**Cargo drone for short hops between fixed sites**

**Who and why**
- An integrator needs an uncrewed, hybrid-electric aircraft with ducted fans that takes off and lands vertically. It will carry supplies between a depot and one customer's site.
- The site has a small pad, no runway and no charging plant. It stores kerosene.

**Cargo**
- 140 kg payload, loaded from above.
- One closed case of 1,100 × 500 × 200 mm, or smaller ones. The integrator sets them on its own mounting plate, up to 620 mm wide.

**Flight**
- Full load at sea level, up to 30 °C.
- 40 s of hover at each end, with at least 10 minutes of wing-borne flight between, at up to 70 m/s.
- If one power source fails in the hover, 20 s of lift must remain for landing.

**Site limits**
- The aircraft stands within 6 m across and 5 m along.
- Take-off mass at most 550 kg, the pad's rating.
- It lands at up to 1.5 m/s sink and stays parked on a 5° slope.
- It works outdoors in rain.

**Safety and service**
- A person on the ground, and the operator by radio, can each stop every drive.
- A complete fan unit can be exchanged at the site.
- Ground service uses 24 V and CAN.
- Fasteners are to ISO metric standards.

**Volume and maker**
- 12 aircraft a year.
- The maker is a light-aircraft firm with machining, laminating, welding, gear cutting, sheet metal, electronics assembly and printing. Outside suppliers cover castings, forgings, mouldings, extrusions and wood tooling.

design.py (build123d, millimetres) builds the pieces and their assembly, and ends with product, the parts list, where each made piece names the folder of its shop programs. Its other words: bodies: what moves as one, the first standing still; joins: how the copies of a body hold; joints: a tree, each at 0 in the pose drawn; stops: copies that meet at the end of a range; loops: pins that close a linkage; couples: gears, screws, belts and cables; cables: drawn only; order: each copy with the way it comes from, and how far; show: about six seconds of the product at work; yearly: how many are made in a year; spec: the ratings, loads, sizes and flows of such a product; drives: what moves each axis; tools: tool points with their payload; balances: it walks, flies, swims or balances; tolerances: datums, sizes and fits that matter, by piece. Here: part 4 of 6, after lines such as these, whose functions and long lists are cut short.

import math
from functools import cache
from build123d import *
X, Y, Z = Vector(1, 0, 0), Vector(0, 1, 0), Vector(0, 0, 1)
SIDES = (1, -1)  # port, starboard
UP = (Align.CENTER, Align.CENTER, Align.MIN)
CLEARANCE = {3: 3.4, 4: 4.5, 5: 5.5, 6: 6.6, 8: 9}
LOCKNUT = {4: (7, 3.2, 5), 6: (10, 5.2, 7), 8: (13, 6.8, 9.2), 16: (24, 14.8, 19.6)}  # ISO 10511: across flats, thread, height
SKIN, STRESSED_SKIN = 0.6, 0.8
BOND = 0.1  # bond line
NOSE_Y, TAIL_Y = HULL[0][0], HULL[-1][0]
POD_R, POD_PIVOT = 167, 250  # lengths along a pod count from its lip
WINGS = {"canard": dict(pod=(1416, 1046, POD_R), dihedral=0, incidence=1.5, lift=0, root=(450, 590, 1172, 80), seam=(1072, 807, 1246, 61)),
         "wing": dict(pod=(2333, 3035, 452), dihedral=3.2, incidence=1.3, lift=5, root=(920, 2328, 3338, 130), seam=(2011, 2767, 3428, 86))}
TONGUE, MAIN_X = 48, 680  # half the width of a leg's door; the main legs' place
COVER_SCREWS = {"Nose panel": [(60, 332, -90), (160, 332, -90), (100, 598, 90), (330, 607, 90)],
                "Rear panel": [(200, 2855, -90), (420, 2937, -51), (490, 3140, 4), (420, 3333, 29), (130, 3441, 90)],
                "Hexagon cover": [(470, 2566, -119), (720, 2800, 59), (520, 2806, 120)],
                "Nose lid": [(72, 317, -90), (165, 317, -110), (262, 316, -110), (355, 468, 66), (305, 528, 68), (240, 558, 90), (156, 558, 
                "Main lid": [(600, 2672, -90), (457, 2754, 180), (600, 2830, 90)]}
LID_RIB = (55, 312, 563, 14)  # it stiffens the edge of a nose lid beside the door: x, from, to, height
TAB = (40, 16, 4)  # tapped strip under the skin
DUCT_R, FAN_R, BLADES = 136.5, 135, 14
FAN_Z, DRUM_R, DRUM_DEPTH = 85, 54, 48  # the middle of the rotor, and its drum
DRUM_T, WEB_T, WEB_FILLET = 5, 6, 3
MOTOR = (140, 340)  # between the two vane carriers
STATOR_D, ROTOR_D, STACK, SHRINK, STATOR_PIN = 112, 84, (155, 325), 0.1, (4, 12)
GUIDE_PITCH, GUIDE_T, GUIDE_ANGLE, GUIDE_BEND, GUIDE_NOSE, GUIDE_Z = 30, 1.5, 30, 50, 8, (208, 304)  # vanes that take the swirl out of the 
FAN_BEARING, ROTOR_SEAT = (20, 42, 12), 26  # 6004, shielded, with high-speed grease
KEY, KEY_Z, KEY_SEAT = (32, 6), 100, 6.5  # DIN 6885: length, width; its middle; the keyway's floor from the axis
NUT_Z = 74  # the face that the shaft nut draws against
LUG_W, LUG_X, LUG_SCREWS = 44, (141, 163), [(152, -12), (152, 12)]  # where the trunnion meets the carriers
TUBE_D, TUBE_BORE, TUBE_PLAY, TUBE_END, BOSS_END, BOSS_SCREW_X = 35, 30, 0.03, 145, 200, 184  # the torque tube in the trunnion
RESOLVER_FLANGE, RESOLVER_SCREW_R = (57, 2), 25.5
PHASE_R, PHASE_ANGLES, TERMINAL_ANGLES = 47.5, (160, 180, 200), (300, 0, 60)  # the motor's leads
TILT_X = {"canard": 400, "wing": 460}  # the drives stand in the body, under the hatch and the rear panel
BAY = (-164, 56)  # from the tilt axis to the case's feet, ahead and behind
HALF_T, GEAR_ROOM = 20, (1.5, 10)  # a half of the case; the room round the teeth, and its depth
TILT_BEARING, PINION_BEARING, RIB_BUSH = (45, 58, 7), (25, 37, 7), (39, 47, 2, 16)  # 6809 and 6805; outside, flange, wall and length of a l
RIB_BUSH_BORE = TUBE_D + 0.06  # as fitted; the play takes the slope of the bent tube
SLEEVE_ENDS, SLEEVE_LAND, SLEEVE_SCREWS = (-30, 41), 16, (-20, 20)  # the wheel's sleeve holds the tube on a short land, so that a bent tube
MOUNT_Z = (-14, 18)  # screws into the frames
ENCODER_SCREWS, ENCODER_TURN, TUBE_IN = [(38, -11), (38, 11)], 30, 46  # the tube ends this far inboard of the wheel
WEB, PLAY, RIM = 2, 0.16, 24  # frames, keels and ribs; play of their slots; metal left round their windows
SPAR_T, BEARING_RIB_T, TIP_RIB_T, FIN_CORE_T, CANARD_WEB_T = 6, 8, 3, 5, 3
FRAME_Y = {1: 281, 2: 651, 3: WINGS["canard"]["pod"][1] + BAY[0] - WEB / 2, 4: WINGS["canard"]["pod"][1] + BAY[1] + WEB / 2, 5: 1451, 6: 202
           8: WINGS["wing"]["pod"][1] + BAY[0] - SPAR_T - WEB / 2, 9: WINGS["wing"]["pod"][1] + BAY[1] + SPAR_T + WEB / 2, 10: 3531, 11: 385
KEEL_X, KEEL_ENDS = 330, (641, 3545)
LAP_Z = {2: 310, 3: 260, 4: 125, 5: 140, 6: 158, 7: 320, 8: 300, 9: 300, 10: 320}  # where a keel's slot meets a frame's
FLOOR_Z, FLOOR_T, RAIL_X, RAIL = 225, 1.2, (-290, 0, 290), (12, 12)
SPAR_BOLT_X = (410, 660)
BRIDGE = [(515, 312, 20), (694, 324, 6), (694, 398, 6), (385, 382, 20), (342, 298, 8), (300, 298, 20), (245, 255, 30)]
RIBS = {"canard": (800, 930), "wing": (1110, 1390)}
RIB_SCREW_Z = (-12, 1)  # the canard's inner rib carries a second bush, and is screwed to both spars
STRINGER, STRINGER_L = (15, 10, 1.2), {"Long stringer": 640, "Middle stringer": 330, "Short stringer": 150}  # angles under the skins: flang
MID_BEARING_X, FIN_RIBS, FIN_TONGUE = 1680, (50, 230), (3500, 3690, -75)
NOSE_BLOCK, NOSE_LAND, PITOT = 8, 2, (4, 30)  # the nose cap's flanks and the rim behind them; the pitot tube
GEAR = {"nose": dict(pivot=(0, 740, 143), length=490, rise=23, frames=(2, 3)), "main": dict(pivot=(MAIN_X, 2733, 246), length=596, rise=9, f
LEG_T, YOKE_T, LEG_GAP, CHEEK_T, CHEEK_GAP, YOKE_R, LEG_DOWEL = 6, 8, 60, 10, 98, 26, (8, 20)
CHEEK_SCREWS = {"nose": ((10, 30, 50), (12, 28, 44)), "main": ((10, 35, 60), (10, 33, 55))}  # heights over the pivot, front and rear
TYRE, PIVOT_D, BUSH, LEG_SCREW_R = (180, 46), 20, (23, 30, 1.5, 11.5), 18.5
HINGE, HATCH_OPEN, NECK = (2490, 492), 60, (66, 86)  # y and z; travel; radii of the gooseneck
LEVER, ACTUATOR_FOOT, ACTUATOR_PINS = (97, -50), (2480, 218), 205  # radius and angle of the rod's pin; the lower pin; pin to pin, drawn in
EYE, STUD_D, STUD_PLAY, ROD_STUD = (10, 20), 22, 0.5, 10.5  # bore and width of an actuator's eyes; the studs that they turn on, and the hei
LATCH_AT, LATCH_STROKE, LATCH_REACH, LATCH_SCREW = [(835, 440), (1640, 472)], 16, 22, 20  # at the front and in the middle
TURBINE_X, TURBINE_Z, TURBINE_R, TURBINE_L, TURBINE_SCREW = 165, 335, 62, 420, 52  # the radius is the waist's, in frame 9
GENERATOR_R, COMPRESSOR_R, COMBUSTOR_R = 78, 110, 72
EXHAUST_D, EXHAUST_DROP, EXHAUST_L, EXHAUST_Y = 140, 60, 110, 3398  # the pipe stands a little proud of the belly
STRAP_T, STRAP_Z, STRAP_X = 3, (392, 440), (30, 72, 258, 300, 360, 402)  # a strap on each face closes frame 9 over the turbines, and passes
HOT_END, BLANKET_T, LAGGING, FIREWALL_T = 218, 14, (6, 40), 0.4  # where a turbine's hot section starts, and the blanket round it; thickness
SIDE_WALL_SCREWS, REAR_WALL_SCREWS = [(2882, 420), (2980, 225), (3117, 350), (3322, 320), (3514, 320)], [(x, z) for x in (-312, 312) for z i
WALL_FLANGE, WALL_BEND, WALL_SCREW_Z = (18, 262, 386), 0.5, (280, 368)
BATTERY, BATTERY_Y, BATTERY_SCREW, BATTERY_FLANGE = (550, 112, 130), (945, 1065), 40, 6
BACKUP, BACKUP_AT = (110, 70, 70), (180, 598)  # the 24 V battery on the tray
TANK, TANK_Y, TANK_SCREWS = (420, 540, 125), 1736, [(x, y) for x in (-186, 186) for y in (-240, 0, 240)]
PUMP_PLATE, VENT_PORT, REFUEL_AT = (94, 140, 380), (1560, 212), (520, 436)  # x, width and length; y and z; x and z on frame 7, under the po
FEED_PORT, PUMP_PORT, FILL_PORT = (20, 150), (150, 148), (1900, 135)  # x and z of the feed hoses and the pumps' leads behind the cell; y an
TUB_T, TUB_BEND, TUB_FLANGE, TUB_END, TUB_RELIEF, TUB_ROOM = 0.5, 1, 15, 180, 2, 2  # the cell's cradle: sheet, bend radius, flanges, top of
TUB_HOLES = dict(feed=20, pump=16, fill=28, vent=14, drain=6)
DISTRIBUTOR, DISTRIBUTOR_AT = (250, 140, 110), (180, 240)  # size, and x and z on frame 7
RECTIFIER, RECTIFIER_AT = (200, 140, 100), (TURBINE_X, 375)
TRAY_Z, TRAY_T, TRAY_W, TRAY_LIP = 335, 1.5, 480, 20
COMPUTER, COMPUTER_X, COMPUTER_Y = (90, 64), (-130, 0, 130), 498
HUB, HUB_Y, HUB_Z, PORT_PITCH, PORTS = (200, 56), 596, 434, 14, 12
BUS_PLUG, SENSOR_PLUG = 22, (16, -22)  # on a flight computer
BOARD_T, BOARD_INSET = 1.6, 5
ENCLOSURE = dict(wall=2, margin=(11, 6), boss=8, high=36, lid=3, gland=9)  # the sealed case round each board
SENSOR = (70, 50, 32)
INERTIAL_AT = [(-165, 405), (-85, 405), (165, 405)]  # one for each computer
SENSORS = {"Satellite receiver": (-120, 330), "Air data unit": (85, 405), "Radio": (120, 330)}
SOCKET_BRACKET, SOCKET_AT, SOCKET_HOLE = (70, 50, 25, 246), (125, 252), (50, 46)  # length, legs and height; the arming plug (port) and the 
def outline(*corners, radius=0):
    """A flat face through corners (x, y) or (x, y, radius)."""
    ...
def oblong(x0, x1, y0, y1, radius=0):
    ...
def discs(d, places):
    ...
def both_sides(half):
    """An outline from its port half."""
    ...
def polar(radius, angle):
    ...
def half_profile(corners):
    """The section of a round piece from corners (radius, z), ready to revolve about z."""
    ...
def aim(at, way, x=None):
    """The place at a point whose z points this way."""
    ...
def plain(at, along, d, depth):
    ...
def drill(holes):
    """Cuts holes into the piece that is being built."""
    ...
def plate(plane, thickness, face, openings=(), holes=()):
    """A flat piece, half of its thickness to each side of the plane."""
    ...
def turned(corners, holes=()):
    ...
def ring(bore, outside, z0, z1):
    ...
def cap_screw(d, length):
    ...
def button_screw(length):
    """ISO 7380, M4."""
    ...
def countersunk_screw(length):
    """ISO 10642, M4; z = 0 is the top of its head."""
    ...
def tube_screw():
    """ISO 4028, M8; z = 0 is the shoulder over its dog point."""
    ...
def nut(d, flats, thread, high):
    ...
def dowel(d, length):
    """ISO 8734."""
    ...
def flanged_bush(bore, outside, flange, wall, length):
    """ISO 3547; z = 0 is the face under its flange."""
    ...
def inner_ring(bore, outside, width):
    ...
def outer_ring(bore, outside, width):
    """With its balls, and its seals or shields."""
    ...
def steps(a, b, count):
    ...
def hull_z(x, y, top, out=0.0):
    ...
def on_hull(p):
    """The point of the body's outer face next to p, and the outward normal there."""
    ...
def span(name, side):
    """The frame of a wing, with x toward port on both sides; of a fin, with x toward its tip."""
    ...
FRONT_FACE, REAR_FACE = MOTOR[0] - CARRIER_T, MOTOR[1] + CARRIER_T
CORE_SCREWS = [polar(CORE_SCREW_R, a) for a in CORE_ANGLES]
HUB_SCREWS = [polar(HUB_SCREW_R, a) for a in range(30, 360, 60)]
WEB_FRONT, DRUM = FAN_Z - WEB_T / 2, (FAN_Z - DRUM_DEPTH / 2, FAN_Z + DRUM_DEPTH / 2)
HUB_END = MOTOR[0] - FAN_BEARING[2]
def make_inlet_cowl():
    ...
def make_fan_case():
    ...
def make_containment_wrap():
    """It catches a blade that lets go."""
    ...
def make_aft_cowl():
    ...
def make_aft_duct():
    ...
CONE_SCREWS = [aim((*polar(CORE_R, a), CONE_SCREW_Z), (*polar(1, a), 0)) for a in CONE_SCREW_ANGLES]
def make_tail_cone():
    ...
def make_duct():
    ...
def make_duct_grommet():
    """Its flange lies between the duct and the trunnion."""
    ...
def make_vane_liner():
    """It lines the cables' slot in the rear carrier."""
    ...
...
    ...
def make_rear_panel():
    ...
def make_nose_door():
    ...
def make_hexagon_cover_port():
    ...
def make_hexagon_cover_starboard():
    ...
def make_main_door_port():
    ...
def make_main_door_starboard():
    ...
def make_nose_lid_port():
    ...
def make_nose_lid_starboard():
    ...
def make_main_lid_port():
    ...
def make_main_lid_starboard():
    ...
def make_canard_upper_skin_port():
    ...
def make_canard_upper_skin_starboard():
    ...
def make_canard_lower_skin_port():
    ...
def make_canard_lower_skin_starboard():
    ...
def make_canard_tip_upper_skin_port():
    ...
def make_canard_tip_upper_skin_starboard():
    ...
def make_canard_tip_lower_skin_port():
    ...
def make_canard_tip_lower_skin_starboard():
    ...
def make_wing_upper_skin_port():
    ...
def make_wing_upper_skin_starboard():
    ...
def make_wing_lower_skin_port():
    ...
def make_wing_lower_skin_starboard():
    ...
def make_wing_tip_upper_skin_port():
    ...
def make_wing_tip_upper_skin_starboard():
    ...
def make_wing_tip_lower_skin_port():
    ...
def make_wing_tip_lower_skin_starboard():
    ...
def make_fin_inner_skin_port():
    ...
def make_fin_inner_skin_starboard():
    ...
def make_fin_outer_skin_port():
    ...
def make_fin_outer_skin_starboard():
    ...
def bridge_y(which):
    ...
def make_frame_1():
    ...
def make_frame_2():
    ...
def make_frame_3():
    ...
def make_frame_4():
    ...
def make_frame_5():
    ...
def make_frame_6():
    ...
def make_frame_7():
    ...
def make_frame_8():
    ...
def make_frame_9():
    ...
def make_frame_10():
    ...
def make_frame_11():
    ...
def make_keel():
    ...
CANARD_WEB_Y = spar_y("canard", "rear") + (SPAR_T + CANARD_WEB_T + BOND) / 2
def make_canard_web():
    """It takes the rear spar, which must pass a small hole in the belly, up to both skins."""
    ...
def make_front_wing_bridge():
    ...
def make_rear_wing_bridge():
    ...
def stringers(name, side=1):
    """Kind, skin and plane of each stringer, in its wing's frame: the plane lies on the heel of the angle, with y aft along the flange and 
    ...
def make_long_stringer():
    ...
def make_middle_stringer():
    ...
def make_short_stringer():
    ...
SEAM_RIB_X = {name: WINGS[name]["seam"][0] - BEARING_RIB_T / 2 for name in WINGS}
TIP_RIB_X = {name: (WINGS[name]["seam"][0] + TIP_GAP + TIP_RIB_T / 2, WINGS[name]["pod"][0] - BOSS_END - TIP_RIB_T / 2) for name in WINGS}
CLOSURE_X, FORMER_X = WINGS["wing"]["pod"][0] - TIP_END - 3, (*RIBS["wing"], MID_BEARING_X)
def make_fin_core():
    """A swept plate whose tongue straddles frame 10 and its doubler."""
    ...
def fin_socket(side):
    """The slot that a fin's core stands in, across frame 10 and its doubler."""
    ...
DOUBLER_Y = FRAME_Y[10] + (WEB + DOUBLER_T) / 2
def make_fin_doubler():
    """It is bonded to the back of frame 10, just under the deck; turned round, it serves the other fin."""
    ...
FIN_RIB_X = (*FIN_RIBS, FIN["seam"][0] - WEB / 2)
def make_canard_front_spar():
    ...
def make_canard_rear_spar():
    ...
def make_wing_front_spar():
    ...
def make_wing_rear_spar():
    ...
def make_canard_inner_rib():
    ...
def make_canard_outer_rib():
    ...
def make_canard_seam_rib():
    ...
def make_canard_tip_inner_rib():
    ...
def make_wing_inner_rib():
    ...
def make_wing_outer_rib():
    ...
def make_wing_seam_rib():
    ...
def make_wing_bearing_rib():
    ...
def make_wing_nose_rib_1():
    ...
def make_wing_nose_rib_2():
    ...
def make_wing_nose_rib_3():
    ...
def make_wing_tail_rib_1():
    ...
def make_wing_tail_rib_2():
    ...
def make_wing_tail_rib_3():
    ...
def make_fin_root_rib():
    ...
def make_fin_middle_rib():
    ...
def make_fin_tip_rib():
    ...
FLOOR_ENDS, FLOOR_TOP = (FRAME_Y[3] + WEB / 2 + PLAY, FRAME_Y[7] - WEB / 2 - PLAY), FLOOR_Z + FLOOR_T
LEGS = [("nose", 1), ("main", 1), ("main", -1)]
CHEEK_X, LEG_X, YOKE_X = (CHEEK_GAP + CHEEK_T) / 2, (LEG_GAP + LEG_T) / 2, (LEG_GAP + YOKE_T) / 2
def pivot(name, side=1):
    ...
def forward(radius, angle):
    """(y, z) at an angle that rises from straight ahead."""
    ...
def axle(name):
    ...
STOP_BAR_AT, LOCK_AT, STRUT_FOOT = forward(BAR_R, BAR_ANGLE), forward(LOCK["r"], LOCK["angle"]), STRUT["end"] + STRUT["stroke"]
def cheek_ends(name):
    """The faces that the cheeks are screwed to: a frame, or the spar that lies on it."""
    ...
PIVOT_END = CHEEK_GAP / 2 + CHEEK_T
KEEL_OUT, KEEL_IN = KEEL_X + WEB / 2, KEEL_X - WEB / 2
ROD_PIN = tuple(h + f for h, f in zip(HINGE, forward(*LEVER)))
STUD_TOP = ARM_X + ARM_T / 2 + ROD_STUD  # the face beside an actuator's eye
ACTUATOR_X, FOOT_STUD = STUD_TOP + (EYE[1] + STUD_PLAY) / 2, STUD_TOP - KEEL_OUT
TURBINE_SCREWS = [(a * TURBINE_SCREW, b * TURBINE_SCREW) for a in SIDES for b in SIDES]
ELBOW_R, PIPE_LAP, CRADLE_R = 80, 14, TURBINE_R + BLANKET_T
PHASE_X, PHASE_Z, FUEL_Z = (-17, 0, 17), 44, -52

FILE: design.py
def corners_of(size, inset):
    return [(a * (size[0] / 2 - inset), b * (size[1] / 2 - inset)) for a, b in ((-1, -1), (1, -1), (1, 1), (-1, 1))]


def posts_of(size):
    """A board's screws: at its corners, and on the hub two more beside the middle ports."""
    return corners_of(size, BOARD_INSET) + [(s * 2 * PORT_PITCH, BOARD_INSET - size[1] / 2) for s in SIDES if size == HUB]


def lid_screws(size):
    """The corners of a board's case, which take the lid's screws from above and its own from below."""
    return corners_of([side + 2 * margin for side, margin in zip(size, ENCLOSURE["margin"])], 5)


def plugs_of(size):
    return [((k - (PORTS - 1) / 2) * PORT_PITCH, 0) for k in range(PORTS)] if size == HUB else [(0, BUS_PLUG), *((s * SENSOR_PLUG[0], SENSOR_PLUG[1]) for s in SIDES)]


DISTRIBUTOR_SCREWS = [(a * 105, z) for a in SIDES for z in (8, 45)]
RECTIFIER_SCREWS = corners_of((RECTIFIER[0], RECTIFIER[2]), 12)
SENSOR_SCREWS = [(-24, 0), (24, 0)]
SOCKET_SCREWS = [(-22, 0), (22, 0)]
BACKUP_SCREWS = [(-44, 0), (44, 0)]


def screws_at(k, centre, pattern, size, sides=SIDES):
    return [(Vector(side * centre[0] + x, FRAME_Y[k], centre[1] + z), size) for side in sides for x, z in pattern]


UNIT_SCREWS = {"power": screws_at(7, DISTRIBUTOR_AT, DISTRIBUTOR_SCREWS, 5) + screws_at(7, RECTIFIER_AT, RECTIFIER_SCREWS, 5), "refuel": screws_at(7, REFUEL_AT, SOCKET_SCREWS, 4, [1]),
               "turbine": screws_at(8, (TURBINE_X, TURBINE_Z), TURBINE_SCREWS, 6), "hub": screws_at(8, (0, HUB_Z), lid_screws(HUB), 4, [1]),
               "strap": screws_at(9, (0, STRAP_Z[1] - 22), [(s * x, 0) for s in SIDES for x in STRAP_X], 6, [1]), "rear wall": screws_at(10, (0, 0), REAR_WALL_SCREWS, 4, [1]),
               **{f"wall {k}": screws_at(k, (WALL_FLANGE[0] / 2 + 1, 0), [(0, z) for z in WALL_SCREW_Z], 4, [1]) for k in (8, 9, 10)}}


def unit_screws(k):
    """The screws of the units on frame k: where each passes through it, and its size."""
    return [(p, size) for screws in UNIT_SCREWS.values() for p, size in screws if p.Y == FRAME_Y[k]]


def turbine_feeds():
    """The holes for a turbine's leads and fuel, which its flange covers."""
    return [hole for x in (TURBINE_X, -TURBINE_X) for hole in (oblong(x - 34, x + 34, TURBINE_Z + PHASE_Z - 10, TURBINE_Z + PHASE_Z + 10, 9), *discs(14, [(x, TURBINE_Z + FUEL_Z)]))]


def frame_cuts(k):
    """Notches for the legs, turbines and fins, and holes for leads and fuel."""
    notch = lambda x, top, radius=8: oblong(x - TONGUE + 1, x + TONGUE - 1, 0, top, radius)
    cuts = {1: [notch(0, 430, 26)], 2: [notch(0, 214)], 7: [*(notch(s * MAIN_X, 312) for s in SIDES), *discs(18, [REFUEL_AT])], 8: turbine_feeds()}.get(k, [])
    for s in SIDES:
        x = s * TURBINE_X
        if k == 8:
            cuts.append(oblong(s * KEEL_X, s * (KEEL_X + 34), 330, 372, 0.5))
        if k == 9:
            cuts.append(oblong(x - CRADLE_R, x + CRADLE_R, TURBINE_Z - CRADLE_R, 600, CRADLE_R - BOND))
            cuts.append(oblong(s * (KEEL_IN - FIREWALL_T - PLAY), s * KEEL_X, LAP_Z[k], 600))
        if k == 10:
            cuts.append(fin_socket(s))
    return cuts


def strap_slot():
    half = WEB / 2 + STRAP_T + PLAY
    return oblong(FRAME_Y[9] - half, FRAME_Y[9] + half, STRAP_Z[0] - PLAY, 600)


def keel_cuts():
    return [*discs(CLEARANCE[8] - 0.6, [HINGE]), *discs(CLEARANCE[6], [ACTUATOR_FOOT]), *discs(11, [*LATCH_AT, VENT_PORT]), strap_slot(),
            *discs(CLEARANCE[4], [*((y + s * LATCH_SCREW, z) for y, z in LATCH_AT for s in SIDES), *SIDE_WALL_SCREWS])]


def pump_plate(gap=0):
    x, wide, long = PUMP_PLATE
    return oblong(x - wide / 2 - gap, x + wide / 2 + gap, -long / 2 - gap, long / 2 + gap, 40 + gap)


def floor_cuts():
    return [*discs(CLEARANCE[5], [(x, TANK_Y + y) for x, y in TANK_SCREWS]), Pos(0, TANK_Y) * pump_plate(2)]


# The edges of the stainless walls are closed with fire sealant.
FIREWALL_Y, REAR_WALL_Y, WALL_GAP = FRAME_Y[8] + WEB / 2 + FIREWALL_T, FRAME_Y[10] - WEB / 2 - FIREWALL_T, 0.5  # their faces in the bay


def screw_holes(screws):
    return [hole for p, size in screws for hole in discs(CLEARANCE[size], [(p.X, p.Z)])]

@cache
def make_firewall():
    """It covers frame 8 between the keels, from the bridge to the deck, and parts the turbines' bays from the power bay."""
    edge, (_, _, _, _, _, knee, hollow) = KEEL_IN - PLAY, BRIDGE
    half = [(hollow[0] - 1, hollow[1] + 0.5, hollow[2]), (knee[0] - 1, knee[1] + 0.5, 0), (edge, knee[1] + 0.5, 0), *((x, hull_z(x, FRAME_Y[8] + WEB, True) - 0.5, 0) for x in (edge, 220, 130, 45))]
    return plate(Plane.XZ, FIREWALL_T, outline(*both_sides(half)), turbine_feeds() + screw_holes(unit_screws(8)))


@cache
def make_rear_firewall():
    xs = (45, 130, 220, KEEL_IN - PLAY)
    half = [(x, hull_z(x, REAR_WALL_Y, top, -WALL_GAP), 0) for top, row in ((False, xs), (True, xs[::-1])) for x in row]
    return plate(Plane.XZ, FIREWALL_T, outline(*both_sides(half)), screw_holes(unit_screws(10)))


def wall_face(x, y0, y1):
    """A wall along the body, from the belly to the deck."""
    ys = steps(y0, y1, 6)
    return outline(*((y, hull_z(x, y, top, -WALL_GAP)) for top, row in ((False, ys), (True, ys[::-1])) for y in row))


@cache
def make_side_firewall():
    """It covers a keel's windows, and straddles frame 9 and both bridges with it."""
    front, rear, room = bridge_y("front"), bridge_y("rear"), SPAR_T / 2 + 3 * PLAY
    cuts = [oblong(front - room, front + room, 0, LAP_Z[8]), oblong(rear - room, FRAME_Y[9] + (WEB + PLAY) / 2, 0, LAP_Z[9] + PLAY), strap_slot(), *discs(CLEARANCE[4], SIDE_WALL_SCREWS)]
    return plate(Plane.YZ, FIREWALL_T, wall_face(KEEL_IN, FIREWALL_Y + PLAY, REAR_WALL_Y - PLAY), cuts)


MIDDLE_WALLS = {"Fore": (FIREWALL_Y, FRAME_Y[9] - WEB / 2), "Aft": (FRAME_Y[9] + WEB / 2, REAR_WALL_Y)}  # the faces that their flanges lie on


def middle_wall_face(part):
    """The flat between a middle wall's two bends; it steps round the bridges and the straps."""
    (y0, y1), edge = MIDDLE_WALLS[part], WALL_BEND + FIREWALL_T
    with BuildSketch() as face:
        add(wall_face(1, y0 + edge, y1 - edge))
        add([strap_slot(), *(oblong(y - SPAR_T / 2 - WALL_GAP, y + SPAR_T / 2 + WALL_GAP, 0, BRIDGE[-1][1] + WALL_GAP) for y in map(bridge_y, ("front", "rear")))], mode=Mode.SUBTRACT)
        add([oblong(y - 2 * edge, y + 2 * edge, z, z + way * 2) for y in (y0, y1) for z, way in zip(WALL_FLANGE[1:], (-1, 1))], mode=Mode.SUBTRACT)
    return face.sketch.face()


def middle_wall(part):
    """It stands on x = 0, with a flange to port at each end."""
    (y0, y1), (wide, low, high), t = MIDDLE_WALLS[part], WALL_FLANGE, FIREWALL_T
    section = outline((wide, y0), (wide, y0 + t), (t, y0 + t, WALL_BEND), (t, y1 - t, WALL_BEND), (wide, y1 - t), (wide, y1), (0, y1, WALL_BEND + t), (0, y0, WALL_BEND + t))
    with BuildPart() as wall:
        extrude(Plane.YZ * middle_wall_face(part), amount=t, dir=X)
        extrude(Pos(0, 0, low) * section, amount=high - low, dir=Z)
        drill([plain((p.X, y0, p.Z), Y, CLEARANCE[4], y1 - y0) for p, _ in UNIT_SCREWS["wall 9"]])
    return wall.part


@cache
def make_fore_middle_firewall():
    return middle_wall("Fore")


@cache
def make_aft_middle_firewall():
    return middle_wall("Aft")


@cache
def make_turbine_strap():
    half = STRAP_X[-1] + 14
    return plate(Plane.XZ, STRAP_T, oblong(-half, half, *STRAP_Z, 8), discs(2 * CRADLE_R + BOND, [(s * TURBINE_X, TURBINE_Z) for s in SIDES]) + screw_holes(UNIT_SCREWS["strap"]))


def exhaust_mouth():
    """The end of a turbine's elbow, with z along the pipe."""
    return Pos(0, TURBINE_L, -ELBOW_R) * Rot(-EXHAUST_DROP, 0, 0) * aim((0, 0, ELBOW_R), Y, X)


HOT_SECTION = [(TURBINE_R, HOT_END), (TURBINE_R, 252), (COMBUSTOR_R, 272), (COMBUSTOR_R, TURBINE_L)]


@cache
def make_turbine_blanket():
    inside = [(r + BOND / 2, min(z, TURBINE_L - BOND)) for r, z in HOT_SECTION]
    return turned([*inside, *((r + BLANKET_T - BOND / 2, z) for r, z in reversed(inside))])


@cache
def make_turbogenerator():
    """From its flange aft along y: generator, intake screen, compressor, combustor and turbine, lagged elbow."""
    r, flange, bore = GENERATOR_R, TURBINE_SCREW + 12, EXHAUST_D / 2 - 1
    with BuildPart() as unit:
        extrude(Plane.XZ * oblong(-flange, flange, -flange, flange, 12), amount=14, dir=Y)
        fins = [(radius, z + dz) for z in range(22, 78, 12) for radius, dz in ((r, 0), (r + 9, 0), (r + 9, 4), (r, 4))]
        revolve(aim((0, 0, 0), Y, X) * half_profile([(0, 14), (r, 14), *fins, (r, 84), (r + 14, 84), (r + 14, 90), (r + 6, 90), (r + 6, 122), (COMPRESSOR_R, 128, 6),
                                                     (COMPRESSOR_R, 198, 12), *HOT_SECTION, (0, TURBINE_L)]), Axis.Y)
        revolve(Plane.XZ.offset(-TURBINE_L) * discs(EXHAUST_D + 2 * LAGGING[0], [(0, 0)])[0], Axis((0, TURBINE_L, -ELBOW_R), -X), EXHAUST_DROP)
        with Locations(exhaust_mouth()):
            add(ring(2 * bore - 4, 2 * bore - 0.1, 0, PIPE_LAP))
        with Locations(*(aim((x, 0, z), Y) for x, z in TURBINE_SCREWS)):
            Cylinder(3, 14, align=UP, mode=Mode.SUBTRACT)
    return unit.part


EXHAUST_MITRE = 93 - EXHAUST_DROP


@cache
def make_exhaust_pipe():
    with BuildPart() as pipe:
        add(ring(EXHAUST_D - 2, EXHAUST_D, 2, EXHAUST_L + EXHAUST_D))
        split(bisect_by=Plane((0, 0, EXHAUST_L), z_dir=Z.rotate(Axis.X, -EXHAUST_MITRE)), keep=Keep.BOTTOM)
    return pipe.part


def cased(size, screws, thread, ribs=0):
    """A sealed unit that stands on z = 0, with a lid, cooling ribs and tapped holes in its base."""
    long, wide, high = size
    with BuildPart() as unit:
        with BuildSketch():
            RectangleRounded(long, wide, 6)
        extrude(amount=high - (8 if ribs else 0))
        with BuildSketch(Plane.XY.offset(high * 0.7)):
            RectangleRounded(long, wide, 6)
            RectangleRounded(long - 2, wide - 2, 5, mode=Mode.SUBTRACT)
        extrude(amount=1, mode=Mode.SUBTRACT)
        if ribs:
            with Locations(*((0, y, high - 8) for y in steps(10 - wide / 2, wide / 2 - 10, ribs - 1))):
                Box(long * 0.3, 3, 8, align=UP)
        if screws:
            with Locations(*screws):
                Cylinder(thread / 2, 12, align=UP, mode=Mode.SUBTRACT)
    return unit.part


@cache
def make_battery():
    """Its cells stand in a case, whose flange takes the screws."""
    with BuildPart() as pack:
        add(cased(BATTERY, (), 0))
        with BuildSketch():
            RectangleRounded(2 * RAIL_X[2] + 24, BATTERY[1] - 8, 6)
            add(discs(CLEARANCE[6], [(x, s * BATTERY_SCREW) for x in RAIL_X[::2] for s in SIDES]), mode=Mode.SUBTRACT)
        extrude(amount=BATTERY_FLANGE)
    return pack.part


@cache
def make_fuel_cell():
    """It lies in its cradle, and its top is screwed to the floor at z = 0. Pumps, filter and sender come out with their plate, through the floor; the empty cell is rolled up, and follows them."""
    long, wide, high = TANK
    with BuildPart() as cell:
        with Locations((0, 0, -high / 2)):
            Box(long, wide, high)
        fillet(cell.edges(), 20)
        with Locations(*((*p, -12) for p in TANK_SCREWS)):
            Cylinder(2.5, 12, align=UP, mode=Mode.SUBTRACT)
        extrude(pump_plate(), amount=8, dir=Z)
    return cell.part


@cache
def make_power_distributor():
    return cased((DISTRIBUTOR[0], DISTRIBUTOR[2], DISTRIBUTOR[1]), [(x, -z) for x, z in DISTRIBUTOR_SCREWS], 5)


@cache
def make_generator_controller():
    """The fuel passes through its cold plate on the way to the turbine, and its fan draws air through the fins along its top."""
    long, deep, high = RECTIFIER
    with BuildPart() as unit:
        add(cased((long, high, deep), RECTIFIER_SCREWS, 5))
        with Locations(*((x, 22 - high / 2, 18) for x in steps(10 - long / 2, long / 2 - 10, 30) if abs(x) > 24)):
            Box(4, 44, deep - 50, align=UP, mode=Mode.SUBTRACT)
    return unit.part


@cache
def make_sensor_case():
    return cased(SENSOR, SENSOR_SCREWS, 4)


@cache
def make_backup_battery():
    return cased(BACKUP, BACKUP_SCREWS, 4)


@cache
def make_socket():
    """A flanged socket, with the plug or cap that is turned by its grip."""
    with BuildPart() as plug:
        with BuildSketch():
            SlotOverall(58, 30)
        extrude(amount=12)
        Cylinder(13, 34, align=UP)
        with Locations((0, 0, 34)):
            Box(30, 6, 16, align=UP)
        with Locations(*SOCKET_SCREWS):
            Cylinder(2, 12, align=UP, mode=Mode.SUBTRACT)
    return plug.part


BRACKET_HOLES = [plain((x, FRAME_Y[1] - WEB / 2 - SOCKET_AT[1], 0), Z, CLEARANCE[4], WEB) for x, _ in SOCKET_SCREWS]


def angle(long, wide, high, wall=WEB, holes=()):
    with BuildPart() as piece:
        extrude(Plane.YZ * outline((0, 0), (wide, 0), (wide, wall), (wall, wall), (wall, high), (0, high)), amount=long / 2, both=True)
        drill(holes)
    return piece.part


@cache
def make_socket_bracket():
    return angle(*SOCKET_BRACKET[:3], holes=BRACKET_HOLES)


TRAY_ENDS = (FRAME_Y[1] + WEB / 2 + 0.05, FRAME_Y[2] - WEB / 2 - 0.05)
TRAY_SCREWS = [(x + a, y + b) for places, pattern in (([*INERTIAL_AT, *SENSORS.values()], SENSOR_SCREWS), ([BACKUP_AT], BACKUP_SCREWS), ([(0, HUB_Y)], lid_screws(HUB)),
                                                      ([(x, COMPUTER_Y) for x in COMPUTER_X], lid_screws(COMPUTER)[::2])) for x, y in places for a, b in pattern]
WHEEL_SLOT = oblong(2 - TONGUE, TONGUE - 2, 0, GEAR["nose"]["pivot"][1] + axle("nose")[0] + TYRE[0] / 2 + 12, 20)


def tray_cuts():
    return [*discs(CLEARANCE[4], TRAY_SCREWS), oblong(-220, -130, 555, 625, 10), WHEEL_SLOT]


TUB_HALF, TUB_ENDS, TUB_FOOT = TANK[0] / 2 + TUB_ROOM + TUB_T, (FRAME_Y[5] + (WEB + PLAY) / 2, FRAME_Y[6] - (WEB + PLAY) / 2), FLOOR_Z - TANK[2] - TUB_T  # its outside
TUB_FLAT = (TUB_HALF - TUB_BEND - TUB_T, TUB_ENDS[0] + TUB_BEND + TUB_T, TUB_ENDS[1] - TUB_BEND - TUB_T)  # its bottom between the bends: half width, from, to
TUB_REAR_HOLES = [(TUB_HOLES[what], s * x, z) for what, (x, z) in (("feed", FEED_PORT), ("pump", PUMP_PORT)) for s in SIDES]
TUB_SIDE_HOLES = [(TUB_HOLES["fill"], *FILL_PORT), (TUB_HOLES["vent"], *VENT_PORT)]


def cradle_bottom():
    half, front, back = TUB_FLAT
    with BuildSketch() as face:
        add(oblong(-half, half, front, back))
        add([*discs(2 * TUB_RELIEF, [(s * half, y) for s in SIDES for y in (front, back)]), *discs(TUB_HOLES["drain"], [(0, TANK_Y)])], mode=Mode.SUBTRACT)
    return face.sketch.face()


@cache
def make_fuel_cell_cradle():
    """The flexible cell lies in it. Its end walls are bonded to frames 5 and 6, and cover their windows; the flanges of its sides are bonded under the floor."""
    (half, front, back), t, r, low, lip = TUB_FLAT, TUB_T, TUB_BEND, TUB_FOOT, TUB_HALF - TUB_T + TUB_FLANGE
    side = outline((half, low), (TUB_HALF, low, r + t), (TUB_HALF, FLOOR_Z - t, r), (lip, FLOOR_Z - t), (lip, FLOOR_Z), (TUB_HALF - t, FLOOR_Z, r + t), (TUB_HALF - t, low + t, r), (half, low + t))
    end = outline((back, low), (TUB_ENDS[1], low, r + t), (TUB_ENDS[1], TUB_END), (TUB_ENDS[1] - t, TUB_END), (TUB_ENDS[1] - t, low + t, r), (back, low + t))
    with BuildPart() as cradle:
        extrude(Pos(0, 0, low) * cradle_bottom(), amount=t, dir=Z)
        mirror(extrude(Plane.XZ.offset(-TANK_Y) * side, amount=(back - front) / 2 - TUB_RELIEF, both=True), about=Plane.YZ)
        mirror(extrude(Plane.YZ * end, amount=half - TUB_RELIEF, both=True), about=Plane.XZ.offset(-TANK_Y))
        drill([*(plain((x, TUB_ENDS[1], z), -Y, d, t) for d, x, z in TUB_REAR_HOLES), *(plain((TUB_HALF, y, z), -X, d, t) for d, y, z in TUB_SIDE_HOLES)])
    return cradle.part


@cache
def make_avionics_tray():
    """Its top is z = 0; both lips are bonded to frames."""
    front, back = TRAY_ENDS
    section = outline((front, -TRAY_LIP), (front + TRAY_T, -TRAY_LIP), (front + TRAY_T, -TRAY_T, TRAY_T), (back - TRAY_T, -TRAY_T, TRAY_T), (back - TRAY_T, -TRAY_LIP), (back, -TRAY_LIP),
                      (back, 0, 2 * TRAY_T), (front, 0, 2 * TRAY_T))
    with BuildPart() as tray:
        extrude(Plane.YZ * section, amount=TRAY_W / 2, both=True)
        extrude(tray_cuts(), amount=TRAY_LIP, dir=-Z, mode=Mode.SUBTRACT)
    return tray.part


@cache
def enclosure(size):
    """It stands on z = 0, with bosses for its board."""
    wall, high = ENCLOSURE["wall"], ENCLOSURE["high"]
    long, wide = (side + 2 * margin for side, margin in zip(size, ENCLOSURE["margin"]))
    with BuildPart() as case:
        with BuildSketch():
            RectangleRounded(long, wide, 5)
        extrude(amount=high)
        with BuildSketch(Plane.XY.offset(wall)):
            RectangleRounded(long - 2 * wall, wide - 2 * wall, 3)
            add(discs(9, lid_screws(size)), mode=Mode.SUBTRACT)
        extrude(amount=high, mode=Mode.SUBTRACT)
        extrude(discs(7, posts_of(size)), amount=ENCLOSURE["boss"], dir=Z)
        drill([*(plain((*p, ENCLOSURE["boss"]), -Z, 3, 6) for p in posts_of(size)), *(plain((*p, z), way, d, 12) for p in lid_screws(size) for z, way, d in ((0, Z, 4), (high, -Z, 3)))])
    return case.part


@cache
def enclosure_lid(size):
    """With its gasket, and a split gland over each plug."""
    high, lid = ENCLOSURE["high"], ENCLOSURE["lid"]
    with BuildPart() as cover:
        with BuildSketch(Plane.XY.offset(high)):
            RectangleRounded(*(side + 2 * margin for side, margin in zip(size, ENCLOSURE["margin"])), 5)
            add(discs(CLEARANCE[3], lid_screws(size)), mode=Mode.SUBTRACT)
        extrude(amount=lid)
        with Locations(*((*p, high + lid) for p in plugs_of(size))):
            Box(PORT_PITCH, 18, ENCLOSURE["gland"], align=UP)
        extrude(discs(8.4, plugs_of(size)), amount=2 * high, dir=Z, mode=Mode.SUBTRACT)
    return cover.part


def board(size):
    with BuildPart() as bare:
        with BuildSketch():
            Rectangle(*size)
            add(discs(3.2, posts_of(size)), mode=Mode.SUBTRACT)
        extrude(amount=BOARD_T)
    return bare.part


@cache
def make_flight_computer_board():
    return board(COMPUTER)


@cache
def make_hub_board():
    return board(HUB)


# ---------------------------------------------------------------- where the units stand
CORNERS = [(name, side) for name in WINGS for side in SIDES]


def on_axis(name, side, x):
    return span(name, side) * Pos(side * x, WINGS[name]["pod"][1], 0)


def tilt_unit(name, side):
    return on_axis(name, side, TILT_X[name])


def on_leg(k):
    """The frame of a stowed leg: z runs down it, and x to port."""
    return PIVOTS[k] * aim((0, 0, 0), (0, *forward(1, GEAR[LEGS[k][0]]["rise"])), X)


PODS = [on_axis(name, side, WINGS[name]["pod"][0]) * aim((0, -POD_PIVOT, 0), Y, -X * side) for name, side in CORNERS]
UNITS = [(tilt_unit(name, side), side) for name, side in CORNERS]
WHEELS = [unit * aim((0, 0, 0), -X * side, Z) for unit, side in UNITS]
PINIONS = [unit * aim((0, *PINION_AT), -X * side, (0, *PINION_AT)) for unit, side in UNITS]
SERVOS = [pinion * Pos(0, 0, -HALF_T) for pinion in PINIONS]
ENCODERS = [unit * aim((side * HALF_T, 0, 0), X * side, (0, *polar(1, ENCODER_TURN))) for unit, side in UNITS]
WHEEL_SCREWS = [[wheel * aim((*polar((TUBE_D - TUBE_PLAY) / 2, a), SLEEVE_SCREW_Z), (*polar(1, a), 0)) for a in SLEEVE_SCREWS] for wheel in WHEELS]
FAN_HANDS = (1, -1, -1, 1)  # diagonal fans turn alike
GUIDE_VANES = [pod * Rot(0, 0, a) * Pos((HOUSING_WAIST + DUCT_R) / 2, 0, 0) * Rot(0, 0, 90 - 90 * hand) for pod, hand in zip(PODS, FAN_HANDS) for a in range(GUIDE_PITCH, 360, GUIDE_PITCH)]
FAN_BEARINGS = [pod * Pos(0, 0, z) for pod in PODS for z in (HUB_END, MOTOR[1])]
TILT_BEARINGS, PINION_BEARINGS = ([unit * aim((s * GEAR_ROOM[1], *at), X * s) for unit, _ in UNITS for s in SIDES] for at in ((0, 0), PINION_AT))
BEARING_RIBS = [(rib_name, name, side, x) for rib_name, name, x in (("Canard seam rib", "canard", SEAM_RIB_X["canard"]), ("Wing seam rib", "wing", SEAM_RIB_X["wing"]),
                                                                    ("Wing bearing rib", "wing", MID_BEARING_X), ("Canard inner rib", "canard", RIBS["canard"][0])) for side in SIDES]
RIB_SCREWS = [span("canard", side) * aim((side * RIBS["canard"][0], y, z), way) for y, way in ((spar_y("canard", "front") - SPAR_T / 2, -Y), (CANARD_WEB_Y + CANARD_WEB_T / 2, Y))
              for side in SIDES for z in RIB_SCREW_Z]
STRINGER_PLACES = {kind: [(name, side, level, plane) for name, side in CORNERS for other, level, plane in stringers(name, side) if other == kind] for kind in STRINGER_L}
RIB_BUSHES = [on_axis(name, side, x + BEARING_RIB_T / 2) * aim((0, 0, 0), X * side) for _, name, side, x in BEARING_RIBS]  # the flanges lie outboard, so that the tube pushes them home
PIVOTS = [pivot(*leg) for leg in LEGS]
STRUTS = [on_leg(k) for k in range(len(LEGS))]
YOKES = [strut * aim((s * YOKE_X, 0, 0), -X, Z) for strut in STRUTS for s in SIDES]
MOTOR_WAY = [1, -1, 1]  # the side of each leg on which its motor stands
GEAR_MOTORS = [place * aim((way * PIVOT_END, 0, 0), X * way, Y * way) for place, way in zip(PIVOTS, MOTOR_WAY)]
MOTOR_HUBS = [strut * aim((way * PIVOT_END, 0, 0), X * way, Z) for strut, way in zip(STRUTS, MOTOR_WAY)]
AXLES = [place * aim((0, *axle(name)), X) for place, (name, _) in zip(PIVOTS, LEGS)]
BRAKES = [strut * aim((0, 0, GEAR[name]["length"]), X, -Z) for strut, (name, _) in zip(STRUTS, LEGS)]
LOCKS = [place * aim((-way * PIVOT_END, *LOCK_AT), -X * way, Y) for place, way in zip(PIVOTS, MOTOR_WAY)]
STOP_BARS = [place * aim((0, *STOP_BAR_AT), X) for place in PIVOTS]
ROD_WAY = Vector(0, *ROD_PIN) - Vector(0, *ACTUATOR_FOOT)
ACTUATORS = [aim((s * ACTUATOR_X, *ACTUATOR_FOOT), ROD_WAY, ROD_WAY.cross(X)) for s in SIDES]
FOOT_STUDS, ROD_STUDS = ([aim((s * (STUD_TOP + EYE[1] + STUD_PLAY), *pin), X * s) for s in SIDES] for pin in (ACTUATOR_FOOT, ROD_PIN))
LATCHES = [aim((s * KEEL_IN, *at), -X * s, Y) for at in LATCH_AT for s in SIDES]
TURBINES = [Pos(s * TURBINE_X, FIREWALL_Y, TURBINE_Z) for s in SIDES]
SOCKETS = [aim((s * SOCKET_AT[0], SOCKET_AT[1], SOCKET_BRACKET[3]), -Z, X) for s in SIDES]
RAIL_TOP = FLOOR_TOP + RAIL[1]
HUB_CASES = [Pos(0, HUB_Y, TRAY_Z), aim((0, FRAME_Y[8] - WEB / 2, HUB_Z), -Y, X)]
COMPUTER_CASES = [Pos(x, COMPUTER_Y, TRAY_Z) for x in COMPUTER_X]
HUBS, COMPUTERS = ([case * Pos(0, 0, ENCLOSURE["boss"]) for case in cases] for cases in (HUB_CASES, COMPUTER_CASES))
BOARD_POSTS = [place * Pos(p) for places, size in ((COMPUTERS, COMPUTER), (HUBS, HUB)) for place in places for p in posts_of(size)]
LID_POSTS = [place * Pos(*p, ENCLOSURE["high"] + ENCLOSURE["lid"]) for places, size in ((COMPUTER_CASES, COMPUTER), (HUB_CASES, HUB)) for place in places for p in lid_screws(size)]
COVER_POINTS = [(name, side, plane) for name in COVER_SCREWS for side in SIDES for plane in cover_screws(name, side)]
SPAR_BOLTS = [on_axis("wing", side, x) * aim((0, y, 0), Y * way) for side in SIDES for y, way in zip(BAY, SIDES) for x in SPAR_BOLT_X]


def cheek_bolts(k, end):
    """The screws at the front (0) or rear end of a leg's cheeks; those behind the nose leg pass the canard's spar too."""
    name, way = LEGS[k][0], 2 * end - 1
    return [PIVOTS[k] * aim((s * CHEEK_X, cheek_ends(name)[end] + way * (WEB + SPAR_T * (end and name == "nose")), z), Y * way) for s in SIDES for z in CHEEK_SCREWS[name][end]]


def beside_struts(places, thickness):
    """On the outer faces of the yokes or forks."""
    return [strut * aim((s * (LEG_GAP / 2 + thickness), v, u), X * s) for strut in STRUTS for s in SIDES for u, v in places]


def drive_bolts(units, grip):
    """The screws of two tilt drives, through so much frame, spar and bridge."""
    return [unit * aim((s * FOOT_X, y + way * grip, z), Y * way) for unit, _ in units for y, way in zip(BAY, (-1, 1)) for s in SIDES for z in MOUNT_Z]


def through_frame(what, way, more=0):
    """The heads of the screws that hold units on a frame."""
    return [aim(p + Y * (way * (WEB / 2 + more)), Y * way) for p, _ in UNIT_SCREWS[what]]


def wall_bolts():
    """The head of each screw through the stainless walls, and what it grips."""
    t = FIREWALL_T
    return [*((aim((s * (KEEL_IN - t), *p), -X * s), WEB + t) for s in SIDES for p in SIDE_WALL_SCREWS), *((place, WEB + t) for place in through_frame("rear wall", 1)),
            *((place, WEB + 2 * t) for place in (*through_frame("wall 8", -1), *through_frame("wall 9", 1, t), *through_frame("wall 10", 1)))]


def along_span(name, x):
    return [span(name, side) * Pos(side * x, 0, 0) for side in SIDES]


def tube_place(name, side):
    return on_axis(name, side, TILT_X[name] - TUBE_IN) * aim((0, 0, 0), X * side, Z)


def tab_place(plane):
    """A tab lies against the inside of the skin with its ends, and the glue fills the gap between them."""
    def height(x, y):
        p = plane.from_local_coords((x, y, 0))
        q, n = on_hull(port := Vector(abs(p.X), p.Y, p.Z))
        return (q - port).dot(n)
    drop = min(height(*corner) for corner in TAB_CORNERS)
    return plane.location * Pos(0, 0, drop - SKIN - TAB[2] / 2)


if __name__ == "__main__":
    assembly = Compound(children=[
        Pos(0, FRAME_Y[1], 0) * make_frame_1(),  # Frame 1-1
        Pos(0, FRAME_Y[2], 0) * make_frame_2(),  # Frame 2-1
        Pos(0, FRAME_Y[3], 0) * make_frame_3(),  # Frame 3-1
        Pos(0, FRAME_Y[4], 0) * make_frame_4(),  # Frame 4-1
        Pos(0, FRAME_Y[5], 0) * make_frame_5(),  # Frame 5-1
        Pos(0, FRAME_Y[6], 0) * make_frame_6(),  # Frame 6-1
        Pos(0, FRAME_Y[7], 0) * make_frame_7(),  # Frame 7-1
        Pos(0, FRAME_Y[8], 0) * make_frame_8(),  # Frame 8-1
        Pos(0, FRAME_Y[9], 0) * make_frame_9(),  # Frame 9-1
        Pos(0, FRAME_Y[10], 0) * make_frame_10(),  # Frame 10-1
        Pos(0, FRAME_Y[11], 0) * make_frame_11(),  # Frame 11-1
        *[Pos(s * KEEL_X, 0, 0) * make_keel() for s in SIDES],  # Keel
        span("canard", 1) * Pos(0, spar_y("canard", "front"), 0) * make_canard_front_spar(),  # Canard front spar-1
        span("canard", 1) * Pos(0, spar_y("canard", "rear"), 0) * make_canard_rear_spar(),  # Canard rear spar-1
        *[span("canard", s) * Pos(0, CANARD_WEB_Y, 0) * Rot(0, 0, 90 - 90 * s) * make_canard_web() for s in SIDES],  # Canard web
        *[span("wing", s) * Pos(0, spar_y("wing", "front"), 0) * Rot(0, 0, 90 - 90 * s) * make_wing_front_spar() for s in SIDES],  # Wing front spar
        *[span("wing", s) * Pos(0, spar_y("wing", "rear"), 0) * Rot(0, 0, 90 - 90 * s) * make_wing_rear_spar() for s in SIDES],  # Wing rear spar
        Pos(0, bridge_y("front"), 0) * make_front_wing_bridge(),  # Front wing bridge-1
        Pos(0, bridge_y("rear"), 0) * make_rear_wing_bridge(),  # Rear wing bridge-1
        *[place * cap_screw(8, 25) for place in SPAR_BOLTS],  # Spar bolt
        *[place * aim((0, 0, -WEB - 2 * SPAR_T), -Z) * nut(8, *LOCKNUT[8]) for place in SPAR_BOLTS],  # Spar nut
        *[place * make_canard_inner_rib() for place in along_span("canard", RIBS["canard"][0])],  # Canard inner rib
        *[place * make_canard_outer_rib() for place in along_span("canard", RIBS["canard"][1])],  # Canard outer rib
        *[place * make_canard_seam_rib() for place in along_span("canard", SEAM_RIB_X["canard"])],  # Canard seam rib
        *[place * make_wing_inner_rib() for place in along_span("wing", RIBS["wing"][0])],  # Wing inner rib
        *[place * make_wing_outer_rib() for place in along_span("wing", RIBS["wing"][1])],  # Wing outer rib
        *[place * make_wing_bearing_rib() for place in along_span("wing", MID_BEARING_X)],  # Wing bearing rib
        *[place * make_wing_seam_rib() for place in along_span("wing", SEAM_RIB_X["wing"])],  # Wing seam rib
        *[place * make_wing_nose_rib_1() for place in along_span("wing", FORMER_X[0])],  # Wing nose rib 1
        *[place * make_wing_nose_rib_2() for place in along_span("wing", FORMER_X[1])],  # Wing nose rib 2
        *[place * make_wing_nose_rib_3() for place in along_span("wing", FORMER_X[2])],  # Wing nose rib 3
        *[place * make_wing_tail_rib_1() for place in along_span("wing", FORMER_X[0])],  # Wing tail rib 1
        *[place * make_wing_tail_rib_2() for place in along_span("wing", FORMER_X[1])],  # Wing tail rib 2
        *[place * make_wing_tail_rib_3() for place in along_span("wing", FORMER_X[2])],  # Wing tail rib 3
        *[place * flanged_bush(RIB_BUSH_BORE, *RIB_BUSH) for place in RIB_BUSHES],  # Rib bush
        *[place * cap_screw(4, 20) for place in RIB_SCREWS],  # Rib screw
        *[span(name, side) * plane.location * make_long_stringer() for name, side, _, plane in STRINGER_PLACES["Long stringer"]],  # Long stringer
        *[span(name, side) * plane.location * make_middle_stringer() for name, side, _, plane in STRINGER_PLACES["Middle stringer"]],  # Middle stringer
        *[span(name, side) * plane.location * make_short_stringer() for name, side, _, plane in STRINGER_PLACES["Short stringer"]],  # Short stringer
        *[aim((0, DOUBLER_Y, 0), Z, X * s) * make_fin_doubler() for s in SIDES],  # Fin doubler
        *[span("fin", s) * make_fin_core() for s in SIDES],  # Fin core
        *[span("fin", s) * Pos(FIN_RIB_X[0], 0, 0) * make_fin_root_rib() for s in SIDES],  # Fin root rib
        *[span("fin", s) * Pos(FIN_RIB_X[1], 0, 0) * make_fin_middle_rib() for s in SIDES],  # Fin middle rib
        *[span("fin", s) * Pos(FIN_RIB_X[2], 0, 0) * make_fin_tip_rib() for s in SIDES],  # Fin tip rib

        Location() * make_fore_deck_port(),  # Fore deck port-1
        Location() * make_fore_deck_starboard(),  # Fore deck starboard-1

        Location() * make_aft_deck_port(),  # Aft deck port-1
        Location() * make_aft_deck_starboard(),  # Aft deck starboard-1
        Location() * make_fore_belly_port(),  # Fore belly port-1
        Location() * make_fore_belly_starboard(),  # Fore belly starboard-1
        Location() * make_aft_belly_port(),  # Aft belly port-1
        Location() * make_aft_belly_starboard(),  # Aft belly starboard-1
        Location() * make_cargo_hatch(),  # Cargo hatch-1
        Location() * make_nose_panel(),  # Nose panel-1
        Location() * make_rear_panel(),  # Rear panel-1
        Location() * make_nose_door(),  # Nose door-1
        Location() * make_hexagon_cover_port(),  # Hexagon cover port-1
        Location() * make_hexagon_cover_starboard(),  # Hexagon cover starboard-1
        Location() * make_main_door_port(),  # Main door port-1
        Location() * make_main_door_starboard(),  # Main door starboard-1
        Location() * make_nose_lid_port(),  # Nose lid port-1
        Location() * make_nose_lid_starboard(),  # Nose lid starboard-1
        Location() * make_main_lid_port(),  # Main lid port-1
        Location() * make_main_lid_starboard(),  # Main lid starboard-1
        span("canard", 1) * make_canard_upper_skin_port(),  # Canard upper skin port-1
        span("canard", -1) * make_canard_upper_skin_starboard(),  # Canard upper skin starboard-1
        span("canard", 1) * make_canard_lower_skin_port(),  # Canard lower skin port-1
        span("canard", -1) * make_canard_lower_skin_starboard(),  # Canard lower skin starboard-1
        span("wing", 1) * make_wing_upper_skin_port(),  # Wing upper skin port-1
        span("wing", -1) * make_wing_upper_skin_starboard(),  # Wing upper skin starboard-1
        span("wing", 1) * make_wing_lower_skin_port(),  # Wing lower skin port-1
        span("wing", -1) * make_wing_lower_skin_starboard(),  # Wing lower skin starboard-1
        span("canard", 1) * make_canard_tip_upper_skin_port(),  # Canard tip upper skin port-1
        span("canard", -1) * make_canard_tip_upper_skin_starboard(),  # Canard tip upper skin starboard-1
        span("canard", 1) * make_canard_tip_lower_skin_port(),  # Canard tip lower skin port-1
        span("canard", -1) * make_canard_tip_lower_skin_starboard(),  # Canard tip lower skin starboard-1
        span("wing", 1) * make_wing_tip_upper_skin_port(),  # Wing tip upper skin port-1
        span("wing", -1) * make_wing_tip_upper_skin_starboard(),  # Wing tip upper skin starboard-1
        span("wing", 1) * make_wing_tip_lower_skin_port(),  # Wing tip lower skin port-1
        span("wing", -1) * make_wing_tip_lower_skin_starboard(),  # Wing tip lower skin starboard-1
        span("fin", 1) * make_fin_inner_skin_port(),  # Fin inner skin port-1
        span("fin", -1) * make_fin_inner_skin_starboard(),  # Fin inner skin starboard-1
        span("fin", 1) * make_fin_outer_skin_port(),  # Fin outer skin port-1
        span("fin", -1) * make_fin_outer_skin_starboard(),  # Fin outer skin starboard-1
        strap_plane("Fore", 1).location * make_fore_chine_strap_port(),  # Fore chine strap port-1
        strap_plane("Fore", -1).location * make_fore_chine_strap_starboard(),  # Fore chine strap starboard-1
        strap_plane("Middle", 1).location * make_middle_chine_strap_port(),  # Middle chine strap port-1
        strap_plane("Middle", -1).location * make_middle_chine_strap_starboard(),  # Middle chine strap starboard-1
        strap_plane("Aft", 1).location * make_aft_chine_strap_port(),  # Aft chine strap port-1
        strap_plane("Aft", -1).location * make_aft_chine_strap_starboard(),  # Aft chine strap starboard-1
        *[Pos(s * LID_RIB[0], 0, 0) * make_lid_rib() for s in SIDES],  # Lid rib
        Location() * make_nose_cap(),  # Nose cap-1
        aim(PITOT_HOLE["at"], Y) * ring(PITOT[0] - 1, PITOT[0], 0, PITOT[1]),  # Pitot tube-1
        Pos(0, TAIL_Y - WEB / 2, 0) * make_tail_cap(),  # Tail cap-1
        *[tab_place(plane) * make_cover_tab() for _, _, plane in COVER_POINTS],  # Cover tab
        *[plane.location * button_screw(6) for _, _, plane in COVER_POINTS],  # Cover screw

        *[pod * make_inlet_cowl() for pod in PODS],  # Inlet cowl
        *[pod * make_fan_case() for pod in PODS],  # Fan case
        *[pod * make_containment_wrap() for pod in PODS],  # Containment wrap
        *[pod * make_barrel() for pod in PODS],  # Barrel
        *[pod * make_duct() for pod in PODS],  # Duct
        *[pod * make_duct_grommet() for pod in PODS],  # Duct grommet
        *[pod * make_aft_cowl() for pod in PODS],  # Aft cowl
        *[pod * make_nozzle() for pod in PODS],  # Nozzle
        *[pod * Rot(0, 0, a) * make_nozzle_strut() for pod in PODS for a in STRUT_ANGLES],  # Nozzle strut
        *[pod * make_aft_duct() for pod in PODS],  # Aft duct
        *[pod * make_tail_cone() for pod in PODS],  # Tail cone
        *[pod * place * button_screw(6) for pod in PODS for place in CONE_SCREWS],  # Cone screw
        *[pod * make_hub_fairing() for pod in PODS],  # Hub fairing
        *[pod * Pos(0, 0, FRONT_FACE) * make_front_carrier_cw() for pod, hand in zip(PODS, FAN_HANDS) if hand > 0],  # Front carrier CW
        *[pod * Pos(0, 0, FRONT_FACE) * make_front_carrier_ccw() for pod, hand in zip(PODS, FAN_HANDS) if hand < 0],  # Front carrier CCW
        *[pod * aim((0, 0, REAR_FACE), -Z, X) * make_rear_carrier() for pod in PODS],  # Rear carrier
        *[pod * Pos(0, 0, MOTOR[1]) * make_vane_liner() for pod in PODS],  # Vane liner
        *[pod * aim((*polar(PHASE_R, a), REAR_FACE - 4), -Z) * make_lead_bush() for pod in PODS for a in PHASE_ANGLES],  # Lead bush
        *[pod * make_motor_housing() for pod in PODS],  # Motor housing
        *[place * make_guide_vane() for place in GUIDE_VANES],  # Guide vane
        *[pod * aim((*p, z), way) * cap_screw(4, 30) for pod in PODS for z, way in ((FRONT_FACE, -Z), (REAR_FACE + 3, Z)) for p in CORE_SCREWS],  # Housing screw
        *[pod * make_trunnion() for pod in PODS],  # Trunnion
        *[pod * aim((*p, z), way) * cap_screw(6, 30) for pod in PODS for z, way in ((FRONT_FACE, -Z), (REAR_FACE, Z)) for p in LUG_SCREWS],  # Trunnion screw
        *[pod * aim((BOSS_SCREW_X, 0, POD_PIVOT + s * (TUBE_D - TUBE_PLAY) / 2), Z * s) * tube_screw() for pod in PODS for s in SIDES],  # Trunnion set screw
        *[pod * make_cable_vane() for pod in PODS],  # Cable vane
        *[pod * make_fan_stator() for pod in PODS],  # Fan motor stator
        *[pod * aim(at, way) * dowel(*STATOR_PIN) for pod in PODS for at, way in STATOR_PINS],  # Stator pin
        *[pod * make_fan_magnet_rotor() for pod in PODS],  # Fan motor rotor
        *[pod * make_fan_controller() for pod in PODS],  # Fan controller
        *[pod * make_resolver_stator() for pod in PODS],  # Resolver stator
        *[pod * make_resolver_rotor() for pod in PODS],  # Resolver rotor
        *[pod * Pos(*p, RESOLVER_END + RESOLVER_FLANGE[1]) * cap_screw(3, 8) for pod in PODS for p in RESOLVER_SCREWS],  # Resolver screw
        *[place * outer_ring(*FAN_BEARING) for place in FAN_BEARINGS],  # Fan bearing outer ring
        *[place * inner_ring(*FAN_BEARING) for place in FAN_BEARINGS],  # Fan bearing inner ring
        *[pod * Pos(0, 0, MOTOR[0]) * make_bearing_circlip() for pod in PODS],  # Bearing circlip
        *[pod * Pos(0, 0, MOTOR[1] + FAN_BEARING[2]) * make_wave_washer() for pod in PODS],  # Wave washer
        *[pod * make_fan_shaft() for pod in PODS],  # Fan shaft
        *[pod * aim((KEY_SEAT, 0, KEY_Z), X, Z) * make_key() for pod in PODS],  # Key
        *[pod * make_fan_hub() for pod in PODS],  # Fan hub
        *[pod * aim((0, 0, NUT_Z), -Z) * nut(16, *LOCKNUT[16]) for pod in PODS],  # Shaft nut
        *[pod * make_fan_rotor_cw() for pod, hand in zip(PODS, FAN_HANDS) if hand > 0],  # Fan rotor CW
        *[pod * make_fan_rotor_ccw() for pod, hand in zip(PODS, FAN_HANDS) if hand < 0],  # Fan rotor CCW
        *[pod * Pos(*p, WEB_FRONT + WEB_T) * cap_screw(5, 16) for pod in PODS for p in HUB_SCREWS],  # Rotor screw
        *[pod * make_spinner() for pod in PODS],  # Spinner
        *[pod * aim(at + out * (DRUM_R - 0.22), out) * countersunk_screw(16) for pod in PODS for out, at in SPINNER_SCREWS],  # Spinner screw
        *[tube_place("canard", s) * make_canard_torque_tube() for s in SIDES],  # Canard torque tube
        *[tube_place("wing", s) * make_wing_torque_tube() for s in SIDES],  # Wing torque tube
        *[tube_place(*corner) * make_tube_bush() for corner in CORNERS],  # Tube bush
        *[place * make_canard_tip_inner_rib() for place in along_span("canard", TIP_RIB_X["canard"][0])],  # Canard tip inner rib
